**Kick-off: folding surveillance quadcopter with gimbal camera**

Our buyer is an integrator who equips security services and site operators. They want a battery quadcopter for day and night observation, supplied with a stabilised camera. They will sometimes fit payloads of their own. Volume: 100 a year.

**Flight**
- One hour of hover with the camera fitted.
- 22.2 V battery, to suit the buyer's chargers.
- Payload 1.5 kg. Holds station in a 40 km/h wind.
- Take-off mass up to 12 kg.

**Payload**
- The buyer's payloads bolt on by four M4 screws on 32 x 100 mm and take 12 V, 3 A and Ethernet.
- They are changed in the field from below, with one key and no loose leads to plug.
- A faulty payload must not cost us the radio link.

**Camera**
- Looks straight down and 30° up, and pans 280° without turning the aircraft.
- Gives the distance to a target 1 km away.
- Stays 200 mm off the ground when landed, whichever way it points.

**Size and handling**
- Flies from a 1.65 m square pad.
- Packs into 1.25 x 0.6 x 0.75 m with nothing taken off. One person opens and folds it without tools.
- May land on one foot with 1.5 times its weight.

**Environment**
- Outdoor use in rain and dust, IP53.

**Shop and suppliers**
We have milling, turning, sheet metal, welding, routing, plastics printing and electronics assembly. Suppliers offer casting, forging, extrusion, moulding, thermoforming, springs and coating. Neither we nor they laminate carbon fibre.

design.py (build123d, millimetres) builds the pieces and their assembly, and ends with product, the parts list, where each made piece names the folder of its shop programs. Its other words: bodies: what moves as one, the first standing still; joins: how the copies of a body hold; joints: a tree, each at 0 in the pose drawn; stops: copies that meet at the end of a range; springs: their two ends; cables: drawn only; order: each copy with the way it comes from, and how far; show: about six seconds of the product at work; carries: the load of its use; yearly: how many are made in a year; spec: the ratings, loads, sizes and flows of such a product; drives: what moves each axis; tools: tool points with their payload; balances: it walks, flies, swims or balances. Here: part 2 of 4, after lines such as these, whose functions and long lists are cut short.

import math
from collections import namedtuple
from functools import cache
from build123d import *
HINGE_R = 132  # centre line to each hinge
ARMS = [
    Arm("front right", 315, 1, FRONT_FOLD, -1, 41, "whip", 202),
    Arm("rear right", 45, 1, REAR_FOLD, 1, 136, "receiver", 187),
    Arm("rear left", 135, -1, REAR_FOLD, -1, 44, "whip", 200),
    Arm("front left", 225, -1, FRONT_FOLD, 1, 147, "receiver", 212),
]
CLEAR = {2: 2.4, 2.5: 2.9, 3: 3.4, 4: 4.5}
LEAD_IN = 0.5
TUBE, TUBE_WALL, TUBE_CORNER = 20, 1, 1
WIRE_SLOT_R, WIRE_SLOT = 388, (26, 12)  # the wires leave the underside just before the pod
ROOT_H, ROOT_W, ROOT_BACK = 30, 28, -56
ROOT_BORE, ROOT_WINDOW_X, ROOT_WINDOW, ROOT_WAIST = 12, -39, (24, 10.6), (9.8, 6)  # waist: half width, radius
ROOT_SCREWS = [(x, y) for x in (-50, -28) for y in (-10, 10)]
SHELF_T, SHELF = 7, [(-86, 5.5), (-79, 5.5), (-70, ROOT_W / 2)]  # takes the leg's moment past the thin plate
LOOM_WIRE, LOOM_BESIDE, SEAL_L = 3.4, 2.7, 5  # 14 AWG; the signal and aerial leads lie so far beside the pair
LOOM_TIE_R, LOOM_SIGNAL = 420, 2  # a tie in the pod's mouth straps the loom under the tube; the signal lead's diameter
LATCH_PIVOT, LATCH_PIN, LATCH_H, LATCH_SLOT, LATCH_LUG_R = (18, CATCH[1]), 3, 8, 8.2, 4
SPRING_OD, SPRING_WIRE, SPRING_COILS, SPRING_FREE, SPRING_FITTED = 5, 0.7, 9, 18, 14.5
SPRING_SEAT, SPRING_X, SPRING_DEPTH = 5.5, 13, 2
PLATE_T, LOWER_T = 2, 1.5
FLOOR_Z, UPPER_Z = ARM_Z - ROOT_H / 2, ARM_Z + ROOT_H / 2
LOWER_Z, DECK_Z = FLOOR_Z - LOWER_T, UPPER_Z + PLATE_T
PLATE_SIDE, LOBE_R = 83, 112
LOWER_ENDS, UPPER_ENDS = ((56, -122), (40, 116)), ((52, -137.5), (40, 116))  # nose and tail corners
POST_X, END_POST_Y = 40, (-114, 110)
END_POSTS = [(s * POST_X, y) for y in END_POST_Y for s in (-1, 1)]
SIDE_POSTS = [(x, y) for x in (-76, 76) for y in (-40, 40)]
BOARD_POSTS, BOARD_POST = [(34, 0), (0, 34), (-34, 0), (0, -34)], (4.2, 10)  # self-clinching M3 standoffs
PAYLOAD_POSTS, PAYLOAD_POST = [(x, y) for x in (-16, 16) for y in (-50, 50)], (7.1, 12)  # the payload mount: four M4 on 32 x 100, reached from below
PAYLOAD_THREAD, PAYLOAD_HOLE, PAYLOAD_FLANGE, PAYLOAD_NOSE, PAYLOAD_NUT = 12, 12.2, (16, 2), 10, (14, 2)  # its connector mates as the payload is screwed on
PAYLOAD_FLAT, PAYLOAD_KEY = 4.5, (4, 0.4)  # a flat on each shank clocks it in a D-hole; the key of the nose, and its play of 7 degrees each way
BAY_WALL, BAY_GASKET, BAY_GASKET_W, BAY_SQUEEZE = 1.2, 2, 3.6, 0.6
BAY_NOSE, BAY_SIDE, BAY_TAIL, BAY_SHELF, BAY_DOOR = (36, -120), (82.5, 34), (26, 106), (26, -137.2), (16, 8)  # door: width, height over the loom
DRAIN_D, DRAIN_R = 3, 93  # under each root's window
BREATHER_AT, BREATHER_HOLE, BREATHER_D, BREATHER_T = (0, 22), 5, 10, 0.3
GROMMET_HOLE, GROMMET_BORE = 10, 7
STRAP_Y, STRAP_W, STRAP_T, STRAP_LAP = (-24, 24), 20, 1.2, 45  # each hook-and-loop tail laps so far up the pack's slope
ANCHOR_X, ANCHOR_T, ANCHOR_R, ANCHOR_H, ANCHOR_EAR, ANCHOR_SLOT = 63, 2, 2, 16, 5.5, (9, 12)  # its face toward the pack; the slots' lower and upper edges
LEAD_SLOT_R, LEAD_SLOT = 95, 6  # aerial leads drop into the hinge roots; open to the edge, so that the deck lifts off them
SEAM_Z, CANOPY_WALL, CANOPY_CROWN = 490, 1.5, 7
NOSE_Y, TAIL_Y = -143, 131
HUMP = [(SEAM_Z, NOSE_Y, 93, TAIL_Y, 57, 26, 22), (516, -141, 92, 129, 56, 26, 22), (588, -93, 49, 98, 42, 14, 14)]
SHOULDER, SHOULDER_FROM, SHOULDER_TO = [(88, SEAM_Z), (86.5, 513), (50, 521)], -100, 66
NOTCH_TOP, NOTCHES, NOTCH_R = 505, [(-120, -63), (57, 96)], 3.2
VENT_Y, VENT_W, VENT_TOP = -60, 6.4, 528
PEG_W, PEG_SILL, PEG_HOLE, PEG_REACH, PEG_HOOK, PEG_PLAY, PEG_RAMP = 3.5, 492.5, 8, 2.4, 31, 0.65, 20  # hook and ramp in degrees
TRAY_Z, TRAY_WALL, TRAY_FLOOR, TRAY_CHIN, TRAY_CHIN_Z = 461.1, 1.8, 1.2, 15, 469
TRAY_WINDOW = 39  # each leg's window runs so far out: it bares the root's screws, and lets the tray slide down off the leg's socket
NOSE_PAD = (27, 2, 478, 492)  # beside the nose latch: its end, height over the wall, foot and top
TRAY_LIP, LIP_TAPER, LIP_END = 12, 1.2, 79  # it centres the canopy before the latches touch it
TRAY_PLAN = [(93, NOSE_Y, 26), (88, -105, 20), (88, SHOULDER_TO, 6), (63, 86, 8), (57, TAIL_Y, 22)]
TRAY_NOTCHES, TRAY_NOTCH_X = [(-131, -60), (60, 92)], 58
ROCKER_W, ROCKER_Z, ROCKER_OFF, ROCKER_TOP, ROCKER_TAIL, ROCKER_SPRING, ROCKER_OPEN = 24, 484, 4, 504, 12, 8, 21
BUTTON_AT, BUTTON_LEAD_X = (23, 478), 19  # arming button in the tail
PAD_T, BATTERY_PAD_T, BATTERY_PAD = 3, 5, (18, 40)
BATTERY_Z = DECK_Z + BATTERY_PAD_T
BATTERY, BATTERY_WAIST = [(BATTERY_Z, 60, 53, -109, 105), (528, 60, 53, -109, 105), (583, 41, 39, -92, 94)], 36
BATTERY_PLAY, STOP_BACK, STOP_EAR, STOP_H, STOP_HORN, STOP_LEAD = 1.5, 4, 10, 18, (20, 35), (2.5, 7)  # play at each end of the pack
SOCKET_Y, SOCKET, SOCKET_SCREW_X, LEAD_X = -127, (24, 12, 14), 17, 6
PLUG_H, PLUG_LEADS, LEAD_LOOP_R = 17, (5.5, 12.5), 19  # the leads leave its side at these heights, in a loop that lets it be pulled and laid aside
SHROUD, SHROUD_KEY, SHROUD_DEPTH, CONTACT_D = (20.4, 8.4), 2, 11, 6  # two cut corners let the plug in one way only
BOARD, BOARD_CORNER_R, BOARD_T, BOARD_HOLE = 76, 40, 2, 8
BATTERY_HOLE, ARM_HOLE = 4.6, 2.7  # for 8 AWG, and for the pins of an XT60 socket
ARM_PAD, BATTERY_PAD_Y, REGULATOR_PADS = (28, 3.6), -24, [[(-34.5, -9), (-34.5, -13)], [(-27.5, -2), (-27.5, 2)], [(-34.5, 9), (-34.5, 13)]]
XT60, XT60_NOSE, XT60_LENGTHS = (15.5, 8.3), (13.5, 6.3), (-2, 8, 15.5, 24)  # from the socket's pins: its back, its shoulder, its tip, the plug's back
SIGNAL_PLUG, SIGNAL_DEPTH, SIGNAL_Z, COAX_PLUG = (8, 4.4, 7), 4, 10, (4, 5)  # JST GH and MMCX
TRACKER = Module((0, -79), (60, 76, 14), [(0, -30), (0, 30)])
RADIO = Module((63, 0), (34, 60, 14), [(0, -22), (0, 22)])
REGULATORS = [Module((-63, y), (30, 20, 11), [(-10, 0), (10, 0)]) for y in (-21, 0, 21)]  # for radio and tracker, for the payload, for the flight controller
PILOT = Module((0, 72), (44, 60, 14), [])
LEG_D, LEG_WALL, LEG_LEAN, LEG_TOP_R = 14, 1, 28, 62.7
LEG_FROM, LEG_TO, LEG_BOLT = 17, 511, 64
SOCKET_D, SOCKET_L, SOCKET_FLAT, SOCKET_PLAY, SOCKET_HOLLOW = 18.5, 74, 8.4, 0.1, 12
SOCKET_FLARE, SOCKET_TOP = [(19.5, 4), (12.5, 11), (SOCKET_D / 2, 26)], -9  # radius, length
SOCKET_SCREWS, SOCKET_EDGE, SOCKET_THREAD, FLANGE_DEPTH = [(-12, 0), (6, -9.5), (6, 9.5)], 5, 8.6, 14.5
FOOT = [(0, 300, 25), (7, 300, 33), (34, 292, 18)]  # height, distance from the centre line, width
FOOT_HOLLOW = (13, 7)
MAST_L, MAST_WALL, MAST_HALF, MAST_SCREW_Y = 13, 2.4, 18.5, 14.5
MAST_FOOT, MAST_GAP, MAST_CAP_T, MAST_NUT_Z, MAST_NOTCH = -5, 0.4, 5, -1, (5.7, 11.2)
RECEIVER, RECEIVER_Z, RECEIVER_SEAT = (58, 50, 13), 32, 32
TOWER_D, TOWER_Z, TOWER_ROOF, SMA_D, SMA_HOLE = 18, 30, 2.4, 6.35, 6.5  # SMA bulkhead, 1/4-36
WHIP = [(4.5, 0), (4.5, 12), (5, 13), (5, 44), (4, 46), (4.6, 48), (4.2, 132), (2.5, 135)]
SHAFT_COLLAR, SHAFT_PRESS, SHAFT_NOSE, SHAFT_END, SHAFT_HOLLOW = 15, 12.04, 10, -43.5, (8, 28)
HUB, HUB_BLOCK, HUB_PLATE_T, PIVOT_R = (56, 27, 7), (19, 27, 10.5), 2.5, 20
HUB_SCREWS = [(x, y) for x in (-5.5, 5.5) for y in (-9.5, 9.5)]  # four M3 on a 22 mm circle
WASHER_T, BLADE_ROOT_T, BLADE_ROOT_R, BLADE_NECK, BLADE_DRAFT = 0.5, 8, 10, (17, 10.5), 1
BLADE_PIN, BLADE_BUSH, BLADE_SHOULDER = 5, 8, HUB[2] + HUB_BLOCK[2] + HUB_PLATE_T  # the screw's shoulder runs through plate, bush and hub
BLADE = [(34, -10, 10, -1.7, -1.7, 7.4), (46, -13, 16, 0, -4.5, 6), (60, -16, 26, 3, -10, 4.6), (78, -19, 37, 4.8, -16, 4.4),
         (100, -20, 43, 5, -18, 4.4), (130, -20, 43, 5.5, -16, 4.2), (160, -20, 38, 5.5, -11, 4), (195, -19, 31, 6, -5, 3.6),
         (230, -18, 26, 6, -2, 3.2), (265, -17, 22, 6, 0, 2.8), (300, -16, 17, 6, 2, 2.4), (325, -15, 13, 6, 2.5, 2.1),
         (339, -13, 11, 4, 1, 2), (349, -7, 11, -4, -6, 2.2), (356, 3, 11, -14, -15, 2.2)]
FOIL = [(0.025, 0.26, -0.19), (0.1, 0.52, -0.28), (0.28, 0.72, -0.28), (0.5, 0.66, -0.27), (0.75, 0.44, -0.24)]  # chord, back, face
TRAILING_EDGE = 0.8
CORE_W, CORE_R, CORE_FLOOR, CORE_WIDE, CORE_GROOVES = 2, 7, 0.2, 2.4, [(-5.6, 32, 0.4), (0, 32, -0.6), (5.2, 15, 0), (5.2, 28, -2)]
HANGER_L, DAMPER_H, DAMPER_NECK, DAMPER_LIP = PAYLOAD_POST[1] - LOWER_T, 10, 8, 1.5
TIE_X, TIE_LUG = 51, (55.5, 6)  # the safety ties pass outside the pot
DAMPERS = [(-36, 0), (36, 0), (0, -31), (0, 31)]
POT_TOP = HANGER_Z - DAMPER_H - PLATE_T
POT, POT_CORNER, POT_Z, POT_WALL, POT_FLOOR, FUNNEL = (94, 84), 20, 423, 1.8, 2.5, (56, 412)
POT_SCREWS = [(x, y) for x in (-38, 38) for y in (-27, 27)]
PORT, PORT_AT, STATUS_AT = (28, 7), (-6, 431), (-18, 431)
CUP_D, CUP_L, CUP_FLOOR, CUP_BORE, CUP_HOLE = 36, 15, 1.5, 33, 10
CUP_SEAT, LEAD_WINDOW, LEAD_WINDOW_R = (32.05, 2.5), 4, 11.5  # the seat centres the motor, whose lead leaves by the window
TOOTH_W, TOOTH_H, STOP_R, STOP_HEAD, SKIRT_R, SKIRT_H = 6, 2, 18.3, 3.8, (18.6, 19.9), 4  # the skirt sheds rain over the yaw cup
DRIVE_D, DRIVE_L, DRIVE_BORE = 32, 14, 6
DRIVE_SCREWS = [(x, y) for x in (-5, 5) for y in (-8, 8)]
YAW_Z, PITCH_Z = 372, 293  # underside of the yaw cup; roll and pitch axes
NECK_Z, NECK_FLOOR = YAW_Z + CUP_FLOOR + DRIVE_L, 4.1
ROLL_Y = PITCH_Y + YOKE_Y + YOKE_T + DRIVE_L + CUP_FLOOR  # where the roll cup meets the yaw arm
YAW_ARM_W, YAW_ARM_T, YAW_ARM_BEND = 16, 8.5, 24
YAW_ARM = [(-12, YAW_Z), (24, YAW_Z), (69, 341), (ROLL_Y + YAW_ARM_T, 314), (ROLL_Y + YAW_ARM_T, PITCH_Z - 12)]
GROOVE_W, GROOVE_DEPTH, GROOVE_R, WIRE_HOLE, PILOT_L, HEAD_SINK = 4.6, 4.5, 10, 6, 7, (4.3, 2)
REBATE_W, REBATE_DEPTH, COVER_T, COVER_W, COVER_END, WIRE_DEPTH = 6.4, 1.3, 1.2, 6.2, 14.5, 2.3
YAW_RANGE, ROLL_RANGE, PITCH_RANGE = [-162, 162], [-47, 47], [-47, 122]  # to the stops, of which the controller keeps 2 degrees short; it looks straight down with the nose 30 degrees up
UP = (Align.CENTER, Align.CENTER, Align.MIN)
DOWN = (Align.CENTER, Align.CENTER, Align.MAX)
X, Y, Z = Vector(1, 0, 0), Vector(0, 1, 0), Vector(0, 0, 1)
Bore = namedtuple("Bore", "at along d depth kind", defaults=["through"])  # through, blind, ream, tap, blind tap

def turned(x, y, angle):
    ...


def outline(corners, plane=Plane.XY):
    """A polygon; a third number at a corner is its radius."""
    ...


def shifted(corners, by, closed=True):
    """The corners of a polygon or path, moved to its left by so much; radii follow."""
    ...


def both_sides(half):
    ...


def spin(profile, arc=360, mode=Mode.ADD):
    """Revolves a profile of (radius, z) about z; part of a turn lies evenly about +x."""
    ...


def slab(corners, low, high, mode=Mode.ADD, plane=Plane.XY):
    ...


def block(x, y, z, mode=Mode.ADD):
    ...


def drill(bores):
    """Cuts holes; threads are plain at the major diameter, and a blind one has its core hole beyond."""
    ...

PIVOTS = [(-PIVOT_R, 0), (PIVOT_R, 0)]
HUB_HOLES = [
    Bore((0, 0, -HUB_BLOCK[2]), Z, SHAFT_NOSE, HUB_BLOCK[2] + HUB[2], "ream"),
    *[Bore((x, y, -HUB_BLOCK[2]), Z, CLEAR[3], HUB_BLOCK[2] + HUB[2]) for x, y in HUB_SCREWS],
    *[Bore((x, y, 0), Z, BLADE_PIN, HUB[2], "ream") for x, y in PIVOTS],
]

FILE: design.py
def hub_plan():
    length, width, _ = HUB
    side = [(HUB_BLOCK[0] / 2 + 3, -width / 2, 8), (length / 2, -7, 6), (length / 2, 7, 6), (HUB_BLOCK[0] / 2 + 3, width / 2, 8)]
    return both_sides(side)


def make_hub():
    """The blades turn under its wings; its centre block stops their fold."""
    with BuildPart() as hub:
        slab(hub_plan(), 0, HUB[2])
        Box(*HUB_BLOCK, align=DOWN)
        drill(HUB_HOLES)
    return hub.part


PLATE_PIVOTS = [Bore((x, y, HUB_PLATE_T), -Z, BLADE_PIN, HUB_PLATE_T, "ream") for x, y in PIVOTS]


def make_hub_plate():
    with BuildPart() as plate:
        slab(hub_plan(), 0, HUB_PLATE_T)
        drill([Bore((0, 0, 0), Z, SHAFT_NOSE - 2, HUB_PLATE_T)])
        drill([Bore((x, y, 0), Z, CLEAR[3], HUB_PLATE_T) for x, y in HUB_SCREWS])
        drill(PLATE_PIVOTS)
    return plate.part


def aerofoil(r, lead_y, trail_y, lead_z, trail_z, thick):
    chord = Vector(0, trail_y - lead_y, trail_z - lead_z)
    back, face = ([Vector(row[0] * chord.length, row[k] * thick) for row in FOIL] for k in (1, 2))
    points = [Vector(chord.length, TRAILING_EDGE / 2), *reversed(back), Vector(0, 0), *face, Vector(chord.length, -TRAILING_EDGE / 2)]
    steps = [0, 3, 6, 8.6, 11, 12.6, 14, 15.4, 17, 19.4, 22, 25, 28]
    rim = Wire([Edge.make_spline(points, parameters=steps), Edge.make_line(points[-1], points[0])])
    return Plane((r - PIVOT_R, lead_y, lead_z), x_dir=chord, z_dir=X) * Face(rim)


def blade_rows(between=3):
    """The table's rows, and more between them on cubic curves, so that the loft runs fair."""
    def slopes(k):
        before, here, after = BLADE[max(k - 1, 0)], BLADE[k], BLADE[min(k + 1, len(BLADE) - 1)]
        spans = [(b[0] - a[0], a, b) for a, b in ((before, here), (here, after)) if a is not b]
        return [sum((b[j] - a[j]) / span ** 2 for span, a, b in spans) / sum(1 / span for span, _, _ in spans) for j in range(len(here))]
    for k, (inner, outer) in enumerate(zip(BLADE, BLADE[1:])):
        span = outer[0] - inner[0]
        for t in (step / between for step in range(between)):
            yield [a + (b - a) * t * t * (3 - 2 * t) + span * t * (1 - t) * (p * (1 - t) - q * t) for a, b, p, q in zip(inner, outer, slopes(k), slopes(k + 1))]
    yield BLADE[-1]


@cache
def make_clockwise_blade():
    """Origin on its pivot, which takes a bronze bush. The tip turns down."""
    (neck_x, neck_y), parting, r = BLADE_NECK, BLADE[0][3], BLADE_ROOT_R
    with BuildPart() as blade:
        loft([aerofoil(*row) for row in blade_rows()])
        eye = outline([(-r, -r, r - 0.5), (HUB[1] / 2, -neck_y), (neck_x, -neck_y, 2), (neck_x, neck_y, 2), (HUB[1] / 2, neck_y), (-r, r, r - 0.5)], Plane.XY.offset(parting))
        for s in (1, -1):
            extrude(eye, BLADE_ROOT_T / 2 - s * parting, dir=Z * s, taper=BLADE_DRAFT)
        Cylinder(BLADE_BUSH / 2, BLADE_ROOT_T, mode=Mode.SUBTRACT)
        half, low, draft = CORE_W / 2, -BLADE_ROOT_T, BLADE_ROOT_T * math.tan(math.radians(BLADE_DRAFT))
        spin([(CORE_R - half - draft, low), (CORE_R + half + draft, low), (CORE_R + half, CORE_FLOOR), (CORE_R - half, CORE_FLOOR)], mode=Mode.SUBTRACT)
        for y, end, floor in CORE_GROOVES:
            start = math.sqrt(CORE_R ** 2 - y ** 2)
            with BuildSketch(Plane.XY.offset(floor)):
                with Locations(((start + end) / 2, y)):
                    SlotCenterToCenter(end - start, CORE_WIDE)
            extrude(amount=low, taper=-BLADE_DRAFT, mode=Mode.SUBTRACT)
    return blade.part


def make_anticlockwise_blade():
    with BuildPart() as blade:
        add(make_clockwise_blade())
        mirror(about=Plane.XZ, mode=Mode.REPLACE)
    return blade.part


# ======================================================================== chassis
def on_arms(points):
    """Points given along one arm, on all four."""
    return [turned(x, y, arm.angle) for arm in ARMS for x, y in points]


def plate_plan(ends):
    (nose_x, nose_y), (tail_x, tail_y) = ends
    half = ROOT_W / 2 + 1
    waist = PLATE_SIDE - half * math.sqrt(2)
    front, rear = ([(*turned(LOBE_R, y, arm.angle), 4) for y in (-half, half)] for arm in ARMS[:2])
    return both_sides([(nose_x, nose_y, 8), (front[0][0], front[0][1] - 14, 8), *front, (PLATE_SIDE, -waist, 5),
                       (PLATE_SIDE, waist, 5), *rear, (tail_x + 14, tail_x + 14 + half * math.sqrt(2), 5), (tail_x + 8, tail_y, 10)])


def module_screws(*modules):
    return [(m.at[0] + x, m.at[1] + y) for m in modules for x, y in m.screws]


ROOT_BOLTS = on_arms([(HINGE_R + x, y) for x, y in ROOT_SCREWS])
LEG_BOLTS = on_arms([(LEG_TOP_R + x, y) for x, y in SOCKET_SCREWS])
MODULE_BOLTS = module_screws(TRACKER, RADIO, *REGULATORS)
POSTS = END_POSTS + SIDE_POSTS
SOCKET_BOLTS = [(x, SOCKET_Y) for x in (-SOCKET_SCREW_X, SOCKET_SCREW_X)]
CLINCH_HOLES = {BOARD_POST[0]: BOARD_POSTS, PAYLOAD_POST[0]: PAYLOAD_POSTS}
LOWER_HOLES = {CLEAR[4]: ROOT_BOLTS + LEG_BOLTS, CLEAR[3]: POSTS + MODULE_BOLTS, DRAIN_D: on_arms([(DRAIN_R, 0)]), BREATHER_HOLE: [BREATHER_AT], **CLINCH_HOLES}
UPPER_HOLES = {CLEAR[4]: ROOT_BOLTS, CLEAR[3]: POSTS + SOCKET_BOLTS}


def pierce(holes):
    drill([Bore((x, y, 0), Z, d, PLATE_T) for d, points in holes.items() for x, y in points])


def d_shape(d, flat):
    """Round, with a flat so far from its centre toward +x."""
    with BuildSketch() as shape:
        Circle(d / 2)
        with Locations((flat + d / 2, 0)):
            Rectangle(d, d, mode=Mode.SUBTRACT)
    return shape.sketch


def payload_hole():
    extrude(d_shape(PAYLOAD_HOLE, PAYLOAD_FLAT + (PAYLOAD_HOLE - PAYLOAD_THREAD) / 2), PLATE_T, dir=Z, mode=Mode.SUBTRACT)


def make_lower_plate():
    with BuildPart() as plate:
        slab(plate_plan(LOWER_ENDS), 0, LOWER_T)
        pierce(LOWER_HOLES)
        payload_hole()
    return plate.part


def make_upper_plate():
    with BuildPart() as plate:
        with BuildSketch():
            add(outline(plate_plan(UPPER_ENDS)))
            with PolarLocations(LOBE_R, 4, 45):
                SlotOverall(2 * (LOBE_R - LEAD_SLOT_R + LEAD_SLOT), LEAD_SLOT, mode=Mode.SUBTRACT)
            with Locations((0, SOCKET_Y)):
                RectangleRounded(SOCKET[0] - 1.6, SOCKET[1] - 1.6, 2, mode=Mode.SUBTRACT)
        extrude(amount=PLATE_T)
        pierce(UPPER_HOLES)
    return plate.part


def bay_plan(shelf):
    """The wall's outside: it lies against the back of each root. With the shelf, it runs on round the battery's socket."""
    (nose_x, nose_y), (side_x, side_y), (tail_x, tail_y), diagonal = BAY_NOSE, BAY_SIDE, BAY_TAIL, (HINGE_R + ROOT_BACK) * math.sqrt(2)
    nose = [(*BAY_SHELF, 4), (BAY_SHELF[0], nose_y, 2)] if shelf else []
    return both_sides([*nose, (nose_x, nose_y, 4), (nose_x, nose_x - diagonal, 2), (diagonal - side_y, -side_y, 2), (side_x, -side_y, 4),
                       (side_x, side_y, 4), (diagonal - side_y, side_y, 2), (tail_x, diagonal - tail_x, 2), (tail_x, tail_y, 4)])


def make_bay_wall():
    """Bedded in silicone on the lower plate and against the roots; a door for each root's shelf and loom. z = 0 is the floor."""
    top, seat, back = ROOT_H - BAY_GASKET + BAY_SQUEEZE, ROOT_H - SOCKET[2], HINGE_R + ROOT_BACK
    with BuildPart() as wall:
        slab(bay_plan(False), 0, top)
        slab(bay_plan(True), seat - 1.8, top)
        slab(shifted(bay_plan(False), BAY_WALL), 0, top, Mode.SUBTRACT)
        slab(shifted(bay_plan(True), BAY_WALL), seat, top, Mode.SUBTRACT)
        sill, door = (ROOT_W / 2 + 0.2, SHELF_T + 0.2), (BAY_DOOR[0] / 2, ROOT_H / 2 + BAY_DOOR[1])
        for arm in ARMS:
            slab(both_sides([(sill[0], 0), sill, (door[0], sill[1]), (*door, 3)]), back - 3, back + 1, Mode.SUBTRACT, Plane.YZ.rotated((0, 0, arm.angle)))
        drill([Bore((BUTTON_LEAD_X, BAY_TAIL[1], BUTTON_AT[1] - FLOOR_Z), -Y, 3, BAY_WALL)])  # the button's leads, sealed in with the same silicone
    with BuildPart() as lengthwise:  # along x, as it lies on the printer's bed
        add(wall.part, rotation=(0, 0, 90))
    return lengthwise.part


def make_bay_gasket():
    """Closed-cell foam, stuck under the deck."""
    with BuildPart() as gasket:
        slab(bay_plan(True), 0, BAY_GASKET)
        slab(shifted(bay_plan(True), BAY_GASKET_W), 0, BAY_GASKET, Mode.SUBTRACT)
    return gasket.part


def make_bay_vent():
    """A mesh on a self-adhesive ring, stuck over its hole from inside the bay."""
    with BuildPart() as vent:
        Cylinder(BREATHER_D / 2, BREATHER_T, align=UP)
    return vent.part


ANCHOR_SCREW_X, ANCHOR_SCREW_Y = SIDE_POSTS[-1]


def anchor_foot():
    """The strap anchor's foot, as far as its bend: an ear for each screw. Origin between them; the pack lies toward -x."""
    bend, end, inner = ANCHOR_X + ANCHOR_T + ANCHOR_R - ANCHOR_SCREW_X, ANCHOR_SCREW_Y + ANCHOR_EAR, ANCHOR_SCREW_Y - ANCHOR_EAR
    half = [(bend, end), (ANCHOR_EAR, end, 3), (ANCHOR_EAR, inner, 3), (bend + 6, inner - 12, 5)]
    with BuildSketch() as foot:
        add(outline([*[(c[0], -c[1], *c[2:]) for c in half], *reversed(half)]))
        with Locations((0, -ANCHOR_SCREW_Y), (0, ANCHOR_SCREW_Y)):
            Circle(CLEAR[3] / 2, mode=Mode.SUBTRACT)
    return foot.sketch


def anchor_flange():
    """Its upright, from the bend on, as (y, z)."""
    (low, high), bend, end = ANCHOR_SLOT, ANCHOR_T + ANCHOR_R, ANCHOR_SCREW_Y + ANCHOR_EAR
    with BuildSketch() as flange:
        add(outline(both_sides([(end, bend), (end, low, 2), (STRAP_Y[1] + STRAP_W / 2 + 4, ANCHOR_H, 3)])))
        with Locations(*[(y, (low + high) / 2) for y in STRAP_Y]):
            SlotCenterToCenter(STRAP_W, high - low, mode=Mode.SUBTRACT)
    return flange.sketch


def make_strap_anchor():
    face, outer, end = ANCHOR_X - ANCHOR_SCREW_X, ANCHOR_T + ANCHOR_R, ANCHOR_SCREW_Y + ANCHOR_EAR
    with BuildPart() as anchor:
        extrude(anchor_foot(), ANCHOR_T, dir=Z)
        with BuildSketch(Plane.YZ.offset(face + outer)) as edge:
            Rectangle(2 * end, ANCHOR_T, align=(Align.CENTER, Align.MIN))
        revolve(edge.sketch, Axis((face + outer, 0, outer), Y), 90)
        extrude(Plane.YZ.offset(face) * anchor_flange(), ANCHOR_T, dir=X)
    return anchor.part


def make_battery_stop():
    """Two horns lead the pack in and hold it lengthwise. Origin between its screws; +y faces the pack."""
    face, (near, far), (lead, lead_h), end = BATTERY[0][3] - END_POST_Y[0] - BATTERY_PLAY, STOP_HORN, STOP_LEAD, POST_X + 4.5
    with BuildPart() as bar:
        slab(both_sides([(end, 0), (end, STOP_EAR, 1), (far, STOP_EAR), (far, STOP_H, 2), (near, STOP_H, 2), (near - 6, STOP_EAR / 2, 3)]), -face, STOP_BACK, plane=Plane.XZ)
        slab([(face, STOP_H - lead_h), (face, STOP_H), (face - lead, STOP_H)], -end, end, Mode.SUBTRACT, Plane.YZ)
        drill([Bore((s * POST_X, 0, 0), Z, CLEAR[3], STOP_EAR) for s in (1, -1)])
    return bar.part


@cache
def canopy_body(wall, below=0):
    """The canopy as a solid, less a wall; its skirt runs on below the seam by so much. z = 0 is the seam."""
    rows = [(HUMP[0][0] - below, *[a + (a - b) * below / (HUMP[1][0] - HUMP[0][0]) for a, b in zip(HUMP[0][1:], HUMP[1][1:])]), *HUMP[1:]]
    (skirt_x, _), (edge_x, edge_z), (top_x, top_z) = [(x, z - SEAM_Z) for x, z in SHOULDER]
    lean = (skirt_x - edge_x) / edge_z
    lean_back = Plane((0, SHOULDER_TO - wall, 0), z_dir=(0, 1, 0.06))
    with BuildPart() as shoulder:
        half = [(skirt_x + lean * below - wall, -below, 0), (edge_x + lean * wall - wall, edge_z - wall * 0.8, 5 - wall), (top_x, top_z - wall, 0)]
        slab(both_sides(half), -SHOULDER_TO - 5, -SHOULDER_FROM, plane=Plane.XZ)
        split(bisect_by=lean_back, keep=Keep.BOTTOM)
        fillet(shoulder.faces().sort_by(Axis.Y)[-1].edges().sort_by(Axis.Z)[1:], 3 - wall)
    with BuildPart() as body:
        levels = []
        for k, (z, nose_y, nose_x, tail_y, tail_x, nose_r, tail_r) in enumerate(rows):
            plan = shifted(both_sides([(nose_x, nose_y, nose_r), (tail_x, tail_y, tail_r)]), wall * (0.6 if k == 2 else 1))
            levels.append(outline(plan, Plane.XY.offset(z - SEAM_Z - wall * (0, 0.3, 1)[k])))
        loft(levels, ruled=True)
        fillet(body.faces().sort_by(Axis.Z)[-1].edges(), CANOPY_CROWN - wall)
        add(shoulder.part)
    return body.part


def canopy_cuts():
    """What is trimmed from each side, as (y, z, radius): the arms' notches and a vent over the front one."""
    (a, _), (c, d), top, r = *NOTCHES, NOTCH_TOP - SEAM_Z, NOTCH_R
    near, far, vent = VENT_Y - VENT_W / 2, VENT_Y + VENT_W / 2, VENT_TOP - SEAM_Z
    return [[(a, -8), (far, -8), (far, vent, r - 0.1), (near, vent, r - 0.1), (near, top, 2), (a, top, r)],
            [(c, -8), (d, -8), (d, top, r), (c, top, r)]]


CANOPY_HOLES = [Bore((0, y, PEG_SILL + PEG_HOLE / 2 - SEAM_Z), way, PEG_HOLE, 4) for y, way in ((NOSE_Y, Y), (TAIL_Y, -Y))]


def make_canopy():
    with BuildPart() as canopy:
        add(canopy_body(0))
        add(canopy_body(CANOPY_WALL, 2), mode=Mode.SUBTRACT)
        for cut in canopy_cuts():
            slab(cut, -100, 100, Mode.SUBTRACT, Plane.YZ)
        drill(CANOPY_HOLES)
    return canopy.part


def tray_level(z, inset, chin=0):
    plan = [(x, y + chin * (y == NOSE_Y), r) for x, y, r in TRAY_PLAN]
    plan[1] = (plan[1][0], plan[1][1] + chin, plan[1][2])
    return outline(shifted(both_sides(plan), inset), Plane.XY.offset(z - TRAY_Z))


# The rockers' places: y points into the hull, the origin lies on the pivot
ROCKERS = [Pos(0, NOSE_Y - ROCKER_OFF, ROCKER_Z), Pos(0, TAIL_Y + ROCKER_OFF, ROCKER_Z) * Rot(0, 0, 180)]
ROCKER_FACE = (ROCKER_OFF - ROCKER_TAIL * math.sin(math.radians(ROCKER_OPEN))) / math.cos(math.radians(ROCKER_OPEN))  # y of its tail's inner face
ROCKER_SEAT = ROCKER_FACE - SPRING_DEPTH


def leg_flange(grow=0, reach=11.5):
    """The socket's flange, seen from above; it ends so far beyond its outer screws."""
    (a, _), (b, half) = SOCKET_SCREWS[0], SOCKET_SCREWS[2]
    side = [(a - SOCKET_EDGE, 6, 3), (b - 7, half + SOCKET_EDGE, 4), (b + reach, half + SOCKET_EDGE, 6)]
    return shifted([*[(x, -y, r) for x, y, r in side], *reversed(side)], -grow)

def make_tray():
    wall, seat, lip, rim = TRAY_WALL, LOWER_Z - TRAY_Z, CANOPY_WALL + 0.5, SEAM_Z - 0.1
    with BuildPart() as tray:
        loft([tray_level(TRAY_Z, 1.5, TRAY_CHIN - 1.5), tray_level(TRAY_CHIN_Z, 0), tray_level(rim, 0)], ruled=True)
        loft([tray_level(rim, lip), tray_level(SEAM_Z + TRAY_LIP, lip + LIP_TAPER)], ruled=True)
        loft([tray_level(TRAY_Z + TRAY_FLOOR, wall + 1.2, TRAY_CHIN - 3), tray_level(TRAY_CHIN_Z + 1, wall), tray_level(SEAM_Z - 5, wall),
              tray_level(SEAM_Z - 3, lip + wall), tray_level(SEAM_Z + TRAY_LIP + 1, lip + wall + LIP_TAPER / 2)], ruled=True, mode=Mode.SUBTRACT)
        with Locations(*[(x, y, wall / 2) for x, y in POSTS]):
            Cylinder(4.5, seat - wall / 2, align=UP)
        Cylinder(PAYLOAD_FLANGE[0] / 2 + 3, seat - 0.4, align=UP)  # keeps the tray's water off the payload's connector
        pad_x, proud, foot, top = NOSE_PAD
        slab([(NOSE_Y + 1, foot - proud - 1 - TRAY_Z), (NOSE_Y + 1, rim - TRAY_Z), (NOSE_Y - 0.3, rim - TRAY_Z), (NOSE_Y - 0.3, top - TRAY_Z), (NOSE_Y - proud, top - TRAY_Z, 0.8),
              (NOSE_Y - proud, foot - TRAY_Z)], ROCKER_W / 2 + 0.2, pad_x, plane=Plane.YZ)
        for place in ROCKERS:
            with Locations(Pos(0, 0, -TRAY_Z) * place):
                with Locations(*[(s * (ROCKER_W / 2 + 2.2), 0.9, -0.5) for s in (1, -1)]):
                    Box(4, 2 * ROCKER_OFF + 0.2, 9)
                with Locations((0, ROCKER_OFF + 5.6, -ROCKER_SPRING - 1)):
                    Box(9, 10, 11)
                with Locations((0, ROCKER_OFF + PEG_REACH - 0.4, PEG_SILL + 1.5 - ROCKER_Z)):  # room for the peg's tip
                    Box(PEG_W + 2.5, 2, 5.4, mode=Mode.SUBTRACT)
                Cylinder(LATCH_PIN / 2 + 0.05, 2 * ROCKER_W, rotation=(0, 90, 0), mode=Mode.SUBTRACT)
                with Locations((0, ROCKER_SEAT + SPRING_FITTED / 2, -ROCKER_SPRING)):
                    Cylinder(SPRING_SEAT / 2 + 0.2, SPRING_FITTED, rotation=(90, 0, 0), mode=Mode.SUBTRACT)
        for side in (1, -1):  # the rear roots' screws lie too near the wall for a sill
            for notch, sill in zip(TRAY_NOTCHES, (seat - 0.4, 0)):
                block((side * TRAY_NOTCH_X, side * 100), notch, (sill, SEAM_Z + TRAY_LIP - TRAY_Z + 1), Mode.SUBTRACT)
            (x, y), reach = (LIP_END, TRAY_NOTCHES[0][0]), 8  # the lip ends square to itself
            slab([(side * x, y), (side * (x + reach), y - reach), (side * (x + reach), y)], rim - TRAY_Z, SEAM_Z + TRAY_LIP - TRAY_Z, Mode.SUBTRACT)
        for arm in ARMS:
            slab([(*turned(LEG_TOP_R + x, y, arm.angle), r) for x, y, r in leg_flange(1.5, TRAY_WINDOW)], 0, seat, Mode.SUBTRACT)
        drill([Bore((x, y, 0), Z, d, seat) for d, points in ((CLEAR[3], POSTS), (7, MODULE_BOLTS), (PAYLOAD_POST[0] + 1.5, PAYLOAD_POSTS),
                                                                 (PAYLOAD_FLANGE[0] + 2, [(0, 0)])) for x, y in points])
        drill([Bore((BUTTON_AT[0], TAIL_Y, BUTTON_AT[1] - TRAY_Z), -Y, 7.3, 4)])
    with BuildPart() as lengthwise:  # along x, as it lies on the printer's bed
        add(tray.part, rotation=(0, 0, 90))
    return lengthwise.part


def make_canopy_latch():
    """A rocker: its peg hooks into a hole of the canopy, square to the pivot, until its tail is pressed. At rest its pad lies on the tray's wall,
    and one ramp from its top to the peg's tip lets the canopy push it open."""
    top, sill, rim, face, tip = ROCKER_TOP - ROCKER_Z, PEG_SILL - ROCKER_Z, SEAM_Z - ROCKER_Z, ROCKER_OFF - 0.3, ROCKER_OFF + PEG_REACH
    hook, ramp = (math.tan(math.radians(angle)) for angle in (PEG_HOOK, PEG_RAMP))
    under = sill + PEG_PLAY - hook * (PEG_REACH - CANOPY_WALL)
    crest = under + 0.5
    knee = (face, crest + (tip - face) / ramp)
    with BuildPart() as rocker:
        slab([(-3.6, -ROCKER_TAIL, 1.5), (ROCKER_FACE, -ROCKER_TAIL), (ROCKER_FACE, -5), (3, -2, 2), (ROCKER_OFF, rim - 1.6), (ROCKER_OFF, rim - 0.2), (face, rim + 0.6),
              knee, (tip - ramp * (top - crest), top), (-0.5, top, 2), (-3.6, 4, 6)], -ROCKER_W / 2, ROCKER_W / 2, plane=Plane.YZ)
        slab([(face - 1, under + hook * (tip - face + 1)), (tip, under), (tip, crest), knee], -PEG_W / 2, PEG_W / 2, plane=Plane.YZ)
        drill([Bore((-ROCKER_W / 2, 0, 0), X, LATCH_PIN + 0.3, ROCKER_W), Bore((0, ROCKER_SEAT, -ROCKER_SPRING), Y, SPRING_SEAT + 0.2, 4)])
    return rocker.part


BATTERY_WIRES = [(LEAD_X, BATTERY_PAD_Y), (-LEAD_X, BATTERY_PAD_Y)]
ARM_WIRES = [[turned(ARM_PAD[0], s * ARM_PAD[1], arm.angle) for s in (1, -1)] for arm in ARMS]


def make_power_board():
    with BuildPart() as board:
        with BuildSketch():
            half, corner = BOARD / 2, BOARD_CORNER_R * math.sqrt(2) - BOARD / 2
            add(outline(both_sides([(corner, -half, 4), (half, -corner, 4), (half, corner, 4), (corner, half, 4)])))
            Circle(BOARD_HOLE / 2, mode=Mode.SUBTRACT)
            with Locations(*BOARD_POSTS):
                Circle(1.6, mode=Mode.SUBTRACT)
            for points, d in ((BATTERY_WIRES, BATTERY_HOLE), (sum(ARM_WIRES, []), ARM_HOLE)):
                with Locations(*points):
                    Circle(d / 2, mode=Mode.SUBTRACT)
        extrude(amount=BOARD_T)
    return board.part


def make_battery():
    with BuildPart() as battery:
        loft([outline(both_sides([(half, nose, 10), (half, BATTERY_WAIST), (narrow, tail, 10)]), Plane.XY.offset(z - BATTERY_Z))
              for z, half, narrow, nose, tail in BATTERY], ruled=True)
    return battery.part


def make_battery_pad():
    with BuildPart() as pad:
        with BuildSketch():
            RectangleRounded(*BATTERY_PAD, 4)
        extrude(amount=BATTERY_PAD_T)
    return pad.part


def make_battery_strap():
    """Over the pack, out through an anchor's slot on each side, and back up on to itself. z = 0 is the deck."""
    bar, back, t = ANCHOR_SLOT[1], ANCHOR_X + ANCHOR_T, STRAP_T
    over = both_sides([(BATTERY[0][1], bar - t), *[(half, z - DECK_Z) for z, half, *_ in BATTERY[1:]]])
    outside = shifted(over, -t, closed=False)
    (side, _), knee, crown = (c[:2] for c in outside[:3])
    end = Vector(knee) + (Vector(crown) - Vector(knee)).normalized() * STRAP_LAP
    tail = [(side, bar), (back, bar), (back, ANCHOR_H), (side, ANCHOR_H + 4), knee, (end.X, end.Y)]
    with BuildPart() as strap:
        slab([*tail, *reversed(shifted(tail, -t, closed=False))], -STRAP_W / 2, STRAP_W / 2, plane=Plane.XZ)
        mirror(about=Plane.YZ)
        slab([*over, *reversed(outside)], -STRAP_W / 2, STRAP_W / 2, plane=Plane.XZ)
    return strap.part


SOCKET_TAPS = [Bore((x, 0, 0), -Z, 3, 6, "tap") for x in (-SOCKET_SCREW_X, SOCKET_SCREW_X)]
PLUG_PINS = [(x, 0, 0) for x in (-LEAD_X, LEAD_X)]


def keyed(width, height, key, play=0):
    """A connector's outline: two corners at its +x end are cut off."""
    x, y = width / 2 - play, height / 2 - play
    return [(-x, -y), (x - key, -y), (x, key - y), (x, y - key), (x - key, y), (-x, y)]


def make_battery_socket():
    """The aircraft's half: two pins in a keyed shroud."""
    (width, depth, height), top = SOCKET, PLATE_T + 1
    with BuildPart() as socket:
        Box(width, depth, height, align=DOWN)
        Box(2 * SOCKET_SCREW_X + 8, 8, 6, align=DOWN)
        with BuildSketch():
            RectangleRounded(width - 2, depth - 2, 1.5)
        extrude(amount=top)
        slab(keyed(*SHROUD, SHROUD_KEY), top - SHROUD_DEPTH, top, Mode.SUBTRACT)
        with Locations(*[(x, y, top - SHROUD_DEPTH) for x, y, _ in PLUG_PINS]):
            Cylinder(CONTACT_D / 2, SHROUD_DEPTH - 2, align=UP)
        drill(SOCKET_TAPS)
    return socket.part


def make_battery_plug():
    """The pack's half, which is always live: its contacts lie deep in the nose."""
    with BuildPart() as plug:
        with BuildSketch():
            RectangleRounded(*SOCKET[:2], 3)
        extrude(amount=PLUG_H)
        slab(keyed(*SHROUD, SHROUD_KEY, 0.1), 0.5 - SHROUD_DEPTH, 0)
        drill([Bore(at, -Z, CONTACT_D, SHROUD_DEPTH) for at in PLUG_PINS])
    return plug.part


XT60_AXIS = Plane.YZ.shift_origin((0, 0, XT60[1] / 2))


def make_arm_socket():
    """XT60, female, lying on the board; origin between its pins, x toward the arm."""
    back, shoulder, tip, _ = XT60_LENGTHS
    with BuildPart() as socket:
        block((back, shoulder), (-XT60[0] / 2, XT60[0] / 2), (0, XT60[1]))
        slab(keyed(*XT60_NOSE, 1.8, 0.05), shoulder, tip - 0.2, plane=XT60_AXIS)
        drill([Bore((shoulder, s * ARM_PAD[1], XT60[1] / 2), X, 3.5, tip - shoulder) for s in (1, -1)])
        with Locations(*[(0, s * ARM_PAD[1], 0) for s in (1, -1)]):
            Cylinder(ARM_HOLE / 2 - 0.05, BOARD_T + 1.5, align=DOWN)
    return socket.part


def make_arm_plug():
    """XT60, male, on the arm's loom; the socket's origin."""
    _, shoulder, tip, back = XT60_LENGTHS
    with BuildPart() as plug:
        slab(keyed(*XT60, 2.4), shoulder, back, plane=XT60_AXIS)
        slab(keyed(*XT60_NOSE, 1.8), shoulder, tip, Mode.SUBTRACT, XT60_AXIS)
        with BuildSketch(XT60_AXIS.offset(tip)):
            with Locations(*[(s * ARM_PAD[1], 0) for s in (1, -1)]):
                Circle(3.5 / 2)
        extrude(amount=shoulder + 1 - tip)
    return plug.part


def make_signal_plug():
    """z = 0 is the floor of its socket."""
    width, height, length = SIGNAL_PLUG
    with BuildPart() as plug:
        slab(keyed(width, height, 1), 0, length)
    return plug.part


def make_aerial_plug():
    """Right-angle MMCX; z = 0 lies on the radio."""
    with BuildPart() as plug:
        Box(COAX_PLUG[0], COAX_PLUG[0], COAX_PLUG[1], align=UP)
        Cylinder(1.2, 3, align=DOWN)
    return plug.part


def make_payload_socket():
    """z = 0 bears under the lower plate, on a face seal."""
    (flange_d, flange_t), low = PAYLOAD_FLANGE, PAYLOAD_FLANGE[1] - HANGER_L + 0.3
    with BuildPart() as socket:
        spin([(0, low), (PAYLOAD_NOSE / 2 + 1.5, low), (PAYLOAD_NOSE / 2 + 1.5, -flange_t), (flange_d / 2, -flange_t), (flange_d / 2, 0), (0, 0)])
        extrude(d_shape(PAYLOAD_THREAD, PAYLOAD_FLAT), 5, dir=Z)
        extrude(Pos(0, 0, low) * d_shape(PAYLOAD_NOSE, PAYLOAD_KEY[0]), -1 - low, dir=Z, mode=Mode.SUBTRACT)
    return socket.part


def make_payload_plug():
    """z = 0 bears on the hanger plate."""
    (flange_d, flange_t), (key, play) = PAYLOAD_FLANGE, PAYLOAD_KEY
    with BuildPart() as plug:
        Cylinder(flange_d / 2, flange_t, align=UP)
        extrude(d_shape(PAYLOAD_THREAD, PAYLOAD_FLAT), 5, dir=-Z)
        extrude(Pos(0, 0, flange_t) * d_shape(PAYLOAD_NOSE - 0.2, key - play), HANGER_L - flange_t - 1.5, dir=Z)
        chamfer(plug.faces().sort_by(Axis.Z)[-1].edges(), 0.8)
    return plug.part


def module_taps(module):
    return [Bore((x, y, 0), Z, 3, 6.5, "tap") for x, y in module.screws]


def cased_module(module, fins=0):
    width, depth, height = module.size
    with BuildPart() as case:
        with BuildSketch():
            RectangleRounded(width, depth, 3)
        extrude(amount=height)
        if fins:
            with Locations((0, 0, height)):
                with GridLocations(5, 0, fins, 1):
                    Box(3, depth - 10, 3, align=DOWN, mode=Mode.SUBTRACT)
        drill(module_taps(module))
    return case.part


# Sockets of the flight controller, by the lead that they take: a point on its case, and the way out
SIGNAL_SOCKETS = {"front right signal": ((15, -PILOT.size[1] / 2), -Y), "front left signal": ((-15, -PILOT.size[1] / 2), -Y),
                  "rear right signal": ((PILOT.size[0] / 2, -21), X), "rear left signal": ((-PILOT.size[0] / 2, -21), -X),
                  "rear right aerial": ((PILOT.size[0] / 2, -10), X), "front left aerial": ((-PILOT.size[0] / 2, -10), -X)}
COAX_SOCKETS = {"front right aerial": (-10, -27.5), "rear left aerial": (-10, 27.5)}  # on the radio's lid


def signal_plane(lead):
    (x, y), way = SIGNAL_SOCKETS[lead]
    return Plane(Vector(x, y, SIGNAL_Z) - way * SIGNAL_DEPTH, x_dir=Z.cross(way), z_dir=way)


def make_flight_controller():
    with BuildPart() as pilot:
        add(cased_module(PILOT))
        for lead in SIGNAL_SOCKETS:
            slab(keyed(*SIGNAL_PLUG[:2], 1), 0, SIGNAL_DEPTH, Mode.SUBTRACT, signal_plane(lead))
    return pilot.part


def make_radio():
    with BuildPart() as radio:
        add(cased_module(RADIO, 5))
        drill([Bore((x, y, RADIO.size[2]), -Z, 2.4, 3) for x, y in COAX_SOCKETS.values()])
    return radio.part


def make_controller_pad():
    with BuildPart() as pad:
        Box(PILOT.size[0] - 4, PILOT.size[1] - 4, PAD_T, align=UP)
    return pad.part


def make_arming_button():
    """z = 0 bears on the inside of the tray's wall."""
    with BuildPart() as button:
        spin([(0, -10), (4.75, -10), (4.75, 0), (3.5, 0), (3.5, 5), (2, 5), (2, 8), (0, 8)])
        Box(6, 0.6, 14, align=DOWN)
    return button.part


def make_grommet():
    hole, bore = GROMMET_HOLE / 2, GROMMET_BORE / 2
    with BuildPart() as grommet:
        spin([(bore, -1.5), (hole + 2, -1.5, 0.7), (hole + 2, 0), (hole, 0), (hole, PLATE_T), (hole + 2, PLATE_T), (hole + 2, PLATE_T + 1.5, 0.7), (bore, PLATE_T + 1.5)])
    return grommet.part


LOOM_LANES = [(0, LOOM_WIRE / 2 + 0.1, LOOM_WIRE), (0, -LOOM_WIRE / 2 - 0.1, LOOM_WIRE), (-LOOM_BESIDE - 0.3, 0, LOOM_SIGNAL), (LOOM_BESIDE + 0.3, 0, 1.8)]  # y, z, diameter


def make_loom_seal():
    """A slit bung in the root's back: it grips the four leads, and seals the bay. z = 0 bears on the root."""
    r = ROOT_BORE / 2
    with BuildPart() as seal:
        spin([(0, -1.5), (r + 1, -1.5), (r + 1, 0), (r, 0), (r, SEAL_L - LEAD_IN), (r - LEAD_IN, SEAL_L), (0, SEAL_L)])
        drill([Bore((y, z, -1.5), Z, d, SEAL_L + 1.5) for y, z, d in LOOM_LANES])
    return seal.part


def make_slot_grommet():
    """z = 0 is the tube's underside."""
    length, width = WIRE_SLOT
    with BuildPart() as grommet:
        for z, height, grow in ((-1, 1, 2.4), (0, TUBE_WALL, 0), (TUBE_WALL, 1, 2.4)):
            with BuildSketch(Plane.XY.offset(z)):
                SlotOverall(length + grow, width + grow)
                SlotOverall(length - 2.4, width - 2.4, mode=Mode.SUBTRACT)
            extrude(amount=height)
    return grommet.part


# ======================================================================== legs and masts
LEG_AXIS = Rot(0, 180 - LEG_LEAN, 0)  # z runs down the leg, -x faces outward
LEG_HOLES = [Bore((-LEG_D / 2, 0, LEG_BOLT - LEG_FROM), X, 3.2, LEG_D)]
FLANGE = Plane(LEG_AXIS.inverse())  # the lower plate's underside, as the socket sees it
FLANGE_HOLES = [Bore(tuple(FLANGE.from_local_coords((x, y))), -FLANGE.z_dir, 4, SOCKET_THREAD, "blind tap") for x, y in SOCKET_SCREWS]
SOCKET_BOLT = Bore((-SOCKET_D / 2, 0, LEG_BOLT), X, CLEAR[3], SOCKET_D)
SOCKET_SPOTS = [Bore((s * (SOCKET_D / 2 + 0.1), 0, LEG_BOLT), X * -s, 7, SOCKET_D / 2 + 0.1 - SOCKET_FLAT, "blind") for s in (1, -1)]


def socket_stem():
    """The leg socket as it is turned; z runs down the leg."""
    r, bore = SOCKET_D / 2, (LEG_D + SOCKET_PLAY) / 2
    with BuildPart() as stem:
        spin([(SOCKET_HOLLOW / 2, SOCKET_TOP), (SOCKET_FLARE[0][0], SOCKET_TOP), *SOCKET_FLARE, (r, SOCKET_L - 1), (r - 1, SOCKET_L), (bore + LEAD_IN, SOCKET_L),
              (bore, SOCKET_L - LEAD_IN), (bore, LEG_FROM), (SOCKET_HOLLOW / 2, LEG_FROM)])
    return stem.part


def make_leg_socket():
    with BuildPart() as socket:
        add(socket_stem())
        split(bisect_by=FLANGE, keep=Keep.BOTTOM)
        with BuildSketch(FLANGE) as waste:
            Rectangle(4 * SOCKET_D, 4 * SOCKET_D)
            add(outline(leg_flange(reach=20)), mode=Mode.SUBTRACT)
        extrude(waste.sketch, FLANGE_DEPTH, dir=-FLANGE.z_dir, mode=Mode.SUBTRACT)
        drill([*FLANGE_HOLES, SOCKET_BOLT, *SOCKET_SPOTS])
    return socket.part


def make_leg():
    with BuildPart() as leg:
        Cylinder(LEG_D / 2, LEG_TO - LEG_FROM, align=UP)
        Cylinder(LEG_D / 2 - LEG_WALL, LEG_TO - LEG_FROM, align=UP, mode=Mode.SUBTRACT)
        drill(LEG_HOLES)
    return leg.part


LEG_TOP = Pos(LEG_TOP_R, 0, LOWER_Z)
FOOT_AT = LEG_TOP * LEG_AXIS * Pos(0, 0, LEG_TO) * Rot(0, 180, 0)  # the leg's end; z runs up the leg


def foot_plane(z, r):
    return Plane(FOOT_AT.inverse() * Pos(r, 0, z) * Rot(0, 0, 45))


def make_foot():
    with BuildPart() as foot:
        for z, r, width in FOOT:
            with BuildSketch(foot_plane(z, r)):
                RectangleRounded(width, width, 0.3 * width)
        loft(ruled=True)
        Cylinder(LEG_D / 2, 40, align=UP, mode=Mode.SUBTRACT)
        with Locations((-2, 0, -FOOT_HOLLOW[1])):
            Cylinder(FOOT_HOLLOW[0] / 2, 30, align=DOWN, mode=Mode.SUBTRACT)
    return foot.part


MAST_SCREWS = [(0, -MAST_SCREW_Y), (0, MAST_SCREW_Y)]
MAST_CAP_Z = -TUBE / 2 - MAST_CAP_T


def mast_saddle():
    """The upper half of a clamp round the arm tube."""
    top = TUBE / 2 + MAST_WALL
    slab(both_sides([(MAST_HALF, MAST_FOOT), (MAST_HALF, 3, 4), (top + 0.5, top, 2)]), -MAST_L / 2, MAST_L / 2, plane=Plane.YZ)
    Box(MAST_L, TUBE, TUBE, mode=Mode.SUBTRACT)
    width, inner = MAST_NOTCH
    for s in (1, -1):
        block((-width / 2, width / 2), (s * inner, s * MAST_HALF), (MAST_NUT_Z, top), Mode.SUBTRACT)
    drill([Bore((x, y, MAST_FOOT), Z, CLEAR[3], MAST_NUT_Z - MAST_FOOT) for x, y in MAST_SCREWS])


def make_mast_cap():
    with BuildPart() as cap:
        slab(both_sides([(MAST_HALF, MAST_CAP_Z, 1), (MAST_HALF, MAST_FOOT - MAST_GAP)]), -MAST_L / 2, MAST_L / 2, plane=Plane.YZ)
        Box(MAST_L, TUBE, TUBE, mode=Mode.SUBTRACT)
        drill([Bore((x, y, MAST_CAP_Z), Z, CLEAR[3], TUBE) for x, y in MAST_SCREWS])
    return cap.part


def make_receiver_mast():
    top = TUBE / 2 + MAST_WALL
    with BuildPart() as mast:
        mast_saddle()
        slab(both_sides([(11, top - 0.5), (7, top + 6, 6), (7, RECEIVER_Z - 8, 4), (10, RECEIVER_Z - 2)]), -MAST_L / 2, MAST_L / 2, plane=Plane.YZ)
        with BuildSketch(Plane.XY.offset(RECEIVER_Z)):
            RectangleRounded(RECEIVER_SEAT, RECEIVER_SEAT, 6, rotation=45)
        extrude(amount=-2)
    return mast.part


def make_receiver():
    width, depth, height = RECEIVER
    with BuildPart() as receiver:
        with BuildSketch():
            RectangleRounded(width, depth, 9)
        extrude(amount=height)
        fillet(receiver.faces().sort_by(Axis.Z)[-1].edges(), 3)
        chamfer(receiver.faces().sort_by(Axis.Z)[0].edges(), 2)
    return receiver.part


def make_whip_mast():
    top, roof = TUBE / 2 + MAST_WALL, TOWER_Z - TOWER_ROOF
    with BuildPart() as mast:
        mast_saddle()
        spin([(0, top - 1), (TOWER_D / 2 + 1.5, top - 1, 0.8), (TOWER_D / 2 + 1.5, top + 1), (TOWER_D / 2, top + 6), (TOWER_D / 2, TOWER_Z, 2.5), (0, TOWER_Z)])
        block((-TOWER_D, 4.4), (-4.2, 4.2), (roof - 10, roof), Mode.SUBTRACT)  # holds the bulkhead from turning
        block((-TOWER_D, 0), (-SMA_HOLE / 2, SMA_HOLE / 2), (roof, TOWER_Z), Mode.SUBTRACT)
        drill([Bore((0, 0, roof), Z, SMA_HOLE, TOWER_ROOF)])
    return mast.part


def make_bulkhead():
    """Right-angle SMA jack; z = 0 bears under the mast's roof."""
    with BuildPart() as jack:
        Box(8, 8, 8, align=DOWN)
        Cylinder(SMA_D / 2, 10, align=UP)
    return jack.part


def make_whip():
    with BuildPart() as whip:
        spin([(0, 0), *WHIP, (0, WHIP[-1][1])])
        Cylinder(SMA_D / 2, 6.5, align=UP, mode=Mode.SUBTRACT)
    return whip.part


# ======================================================================== gimbal
TIE_HOLES = [(-TIE_X, 0), (TIE_X, 0)]
HANGER_HOLES = {CLEAR[4]: PAYLOAD_POSTS, DAMPER_NECK: DAMPERS, CLEAR[3]: TIE_HOLES}
LID_HOLES = {CLEAR[3]: POT_SCREWS + TIE_HOLES, DAMPER_NECK: DAMPERS, GROMMET_HOLE: [(0, 0)]}


def make_hanger_plate():
    """Its four ears reach past the pot, so that a key gets at their screws from below."""
    (x, y), (tip, half) = PAYLOAD_POSTS[-1], TIE_LUG
    side = [(x - 7, y + 6, 4), (x + 6, y + 6, 5), (x - 1, 18, 10), (tip, half - 1, 3)]
    with BuildPart() as plate:
        slab(both_sides([(4, -y + 8, 3), *[(a, -b, r) for a, b, r in side], *reversed(side), (4, y - 8, 3)]), 0, PLATE_T)
        pierce(HANGER_HOLES)
        payload_hole()
    return plate.part


def make_damping_plate():
    """The pot's lid, bedded on it in silicone, with a lug for each safety tie."""
    with BuildPart() as plate:
        with BuildSketch() as plan:
            RectangleRounded(*POT, POT_CORNER)
            RectangleRounded(2 * TIE_LUG[0], 2 * TIE_LUG[1], 3)
            fillet([v for v in plan.vertices() if abs(abs(v.X) - POT[0] / 2) + abs(abs(v.Y) - TIE_LUG[1]) < 0.01], 2)
        extrude(amount=PLATE_T)
        pierce(LID_HOLES)
    return plate.part


def make_damper():
    """A hollow silicone ball with a neck and a lip at each end; the lower end is closed."""
    neck, half, top = DAMPER_NECK / 2, DAMPER_H / 2, DAMPER_H / 2 + PLATE_T + DAMPER_LIP
    end = [(7, 2, 2), (5.5, half), (neck, half), (neck, half + PLATE_T), (5.2, half + PLATE_T), (neck, top), (2.5, top), (2.5, 3.5), (5, 1)]
    with BuildPart() as damper:
        spin([*end, *[(c[0], -c[1], *c[2:]) for c in reversed(end)]])
        with Locations((0, 0, -top)):
            Cylinder(3, DAMPER_LIP, align=UP)
    return damper.part


def make_safety_tie():
    """A slack loop through the lugs of both plates: it catches the gimbal if the dampers pull out. z = 0 is the hanger plate's top."""
    near, far, low = TIE_X + 0.5, TIE_LUG[0] + 0.6, -2 * PLATE_T - DAMPER_H - 3
    loop = [(near, low, 0.5), (far, low, 0.5), (far, 0, 0.3), (near, 0, 0.3)]
    with BuildPart() as tie:
        slab(shifted(loop, -1), -1.25, 1.25, plane=Plane.XZ)
        slab(loop, -2, 2, Mode.SUBTRACT, Plane.XZ)
        with Locations(((near + far) / 2, 0, low - 0.5)):
            Box(5, 4.7, 3.6, align=DOWN)
    return tie.part


def make_gimbal_base():
    """A pot for the gimbal's controller, with a neck that carries the yaw motor. z = 0 is the motor's face."""
    top, floor, wall, r = POT_TOP - NECK_Z, POT_Z - NECK_Z, POT_WALL, CUP_D / 2
    wide, low = FUNNEL[0] / 2, FUNNEL[1] - NECK_Z
    with BuildPart() as base:
        with BuildSketch(Plane.XY.offset(floor)):
            RectangleRounded(*POT, POT_CORNER)
        extrude(amount=top - floor)
        chamfer(base.faces().sort_by(Axis.Z)[0].edges(), 1.5)
        inside, outside = SKIRT_R
        spin([(0, 0), (inside, 0), (inside, -SKIRT_H), (outside, -SKIRT_H), (outside, 1), (r, 8), (r, low), (wide, floor), (0, floor)])
        lug = 180 - YAW_RANGE[1] - math.degrees(math.asin(TOOTH_W / CUP_BORE))  # half its angle; it stands ahead, the tooth behind
        slab([turned(radius, 0, s * lug - 90) for radius, s in ((CUP_BORE / 2 - 0.1, 1), (CUP_BORE / 2 - 0.1, -1), (inside + 0.6, -1), (inside + 0.6, 1))], -TOOTH_H, 0)
        with BuildSketch(Plane.XY.offset(floor + POT_FLOOR)):
            RectangleRounded(POT[0] - 2 * wall, POT[1] - 2 * wall, POT_CORNER - wall)
        extrude(amount=top, mode=Mode.SUBTRACT)
        spin([(0, NECK_FLOOR), (r - 2.4, NECK_FLOOR), (r - 2.4, low + 1), (wide - 3, floor + 1), (wide - 3, floor + 3), (0, floor + 3)], mode=Mode.SUBTRACT)
        with Locations(*[(x, y, floor + 1) for x, y in POT_SCREWS]):
            Cylinder(3.6, top - floor - 1, align=UP)
        with BuildSketch(Plane.XZ.offset(POT[1] / 2)):
            with Locations((PORT_AT[0], PORT_AT[1] - NECK_Z)):
                RectangleRounded(*PORT, 1.5)
        extrude(amount=-wall - 0.2, mode=Mode.SUBTRACT)
        drill([Bore((x, y, top), -Z, 2.3, 10) for x, y in POT_SCREWS])
        drill([Bore((0, 0, 0), Z, CUP_HOLE, NECK_FLOOR), Bore((0, -LEAD_WINDOW_R, 0), Z, LEAD_WINDOW, NECK_FLOOR), *[Bore((x, y, 0), Z, CLEAR[2], NECK_FLOOR) for x, y in DRIVE_SCREWS]])
        drill([Bore((-POT[0] / 2, STATUS_AT[0], STATUS_AT[1] - NECK_Z), X, 5.1, wall + 0.2)])
    return base.part


def make_port_cover():
    """Rubber, pushed into the controller's service port, a little below the face."""
    with BuildPart() as cover:
        with BuildSketch():
            RectangleRounded(*PORT, 1.5)
        extrude(amount=POT_WALL - 0.4)
    return cover.part


def make_status_lamp():
    with BuildPart() as lamp:
        spin([(0, 0), (2.9, 0), (2.9, 1), (2.5, 1), (2.5, 8.6, 2.4), (0, 8.6)])
        Box(3, 0.5, 4, align=DOWN)
    return lamp.part


def drive_taps(z, way):
    return [Bore((x, y, z), way, 2, 4.8, "tap") for x, y in DRIVE_SCREWS]


def make_gimbal_stator():
    """The fixed half of a gimbal motor, with its driver, encoder and bearings; z = 0 is its face, where its lead leaves."""
    with BuildPart() as stator:
        spin([(4.5, 0), (DRIVE_D / 2 - 0.3, 0), (DRIVE_D / 2, 0.3), (DRIVE_D / 2, 6), (4.5, 6)])
        drill(drive_taps(0, Z))
    return stator.part


def make_gimbal_rotor():
    with BuildPart() as rotor:
        spin([(DRIVE_BORE / 2, 0.5), (4.45, 0.5), (4.45, 6.05), (7, 6.05), (7, 6.4), (DRIVE_D / 2, 6.4), (DRIVE_D / 2, DRIVE_L - 0.3),
              (DRIVE_D / 2 - 0.3, DRIVE_L), (DRIVE_BORE / 2, DRIVE_L)])
        drill(drive_taps(DRIVE_L, -Z))
    return rotor.part


CUP_HOLES = [*[Bore((x, y, 0), Z, CLEAR[2], CUP_FLOOR) for x, y in DRIVE_SCREWS], Bore((0, LEAD_WINDOW_R, 0), Z, LEAD_WINDOW, CUP_FLOOR)]
# Degrees from the tooth's middle to a stop screw that touches it
STOP_ANGLE = math.degrees(math.asin(TOOTH_W / CUP_D) + math.acos((STOP_R ** 2 + (CUP_D ** 2 - STOP_HEAD ** 2) / 4) / (STOP_R * CUP_D)))


def stop_spots(limits):
    """Where the two stop screws stand on the moving face: along the tooth, and across it in the joint's sense."""
    return [turned(STOP_R, 0, -end - math.copysign(STOP_ANGLE, end)) for end in limits]


def cup_shell():
    """The motor cup as it is turned."""
    r, inside, seat, step = CUP_D / 2, CUP_BORE / 2, CUP_SEAT[0] / 2, CUP_FLOOR + CUP_SEAT[1]
    with BuildPart() as cup:
        spin([(CUP_HOLE / 2, 0), (r - 1, 0), (r, 1), (r, CUP_L), (inside, CUP_L), (inside, step + 1), (seat, step), (seat, CUP_FLOOR), (CUP_HOLE / 2, CUP_FLOOR)])
    return cup.part


def make_motor_cup():
    with BuildPart() as cup:
        add(cup_shell())
        with BuildSketch(Plane.XY.offset(CUP_L)):
            Circle(CUP_D)
            Rectangle(TOOTH_W, CUP_D, align=(Align.CENTER, Align.MIN), mode=Mode.SUBTRACT)
        extrude(amount=-TOOTH_H, mode=Mode.SUBTRACT)
        drill(CUP_HOLES)
    return cup.part


def yaw_arm_line(depth):
    """The arm's outer edge, moved inward by so much, as (y, z, radius); z = 0 is the yaw cup's underside."""
    path = [(y, z - YAW_Z, YAW_ARM_BEND * (0 < k < len(YAW_ARM) - 1)) for k, (y, z) in enumerate(YAW_ARM)]
    return shifted(path, -depth, closed=False)


YAW_ARM_HOLES = [
    Bore((0, 0, 0), -Z, WIRE_HOLE, YAW_ARM_T, "ream"),
    *[Bore((x, y, 0), -Z, CLEAR[2], YAW_ARM_T) for x, y in DRIVE_SCREWS],
    *[Bore((x, ROLL_Y + YAW_ARM_T, PITCH_Z - YAW_Z + z), -Y, CLEAR[2], YAW_ARM_T) for x, z in DRIVE_SCREWS],
]
YAW_ARM_SINKS = [Bore((x, y, -YAW_ARM_T), Z, *HEAD_SINK, "blind") for x, y in DRIVE_SCREWS]  # the camera's corners sweep close under these heads


def yaw_arm_band(near, far, width, mode=Mode.ADD):
    """What lies between two depths under the arm's outer edge."""
    slab([*yaw_arm_line(near), *reversed(yaw_arm_line(far))], -width / 2, width / 2, mode, Plane.YZ)


def make_yaw_arm():
    with BuildPart() as arm:
        yaw_arm_band(0, YAW_ARM_T, YAW_ARM_W)
        for depth, width in ((GROOVE_DEPTH, GROOVE_W), (REBATE_DEPTH, REBATE_W)):
            yaw_arm_band(YAW_ARM_T - depth, YAW_ARM_T + 1, width, Mode.SUBTRACT)
        drill(YAW_ARM_HOLES + YAW_ARM_SINKS)
    return arm.part


def make_yaw_arm_cover():
    with BuildPart() as cover:
        yaw_arm_band(YAW_ARM_T - COVER_T, YAW_ARM_T, COVER_W)
        split(bisect_by=Plane.XY.offset(PITCH_Z + COVER_END - YAW_Z), keep=Keep.TOP)
        drill(YAW_ARM_SINKS)
    return cover.part


ROLL_STOPS = [(-across, along) for along, across in stop_spots(ROLL_RANGE)]  # x, z
PITCH_STOPS = stop_spots(PITCH_RANGE)  # y, z
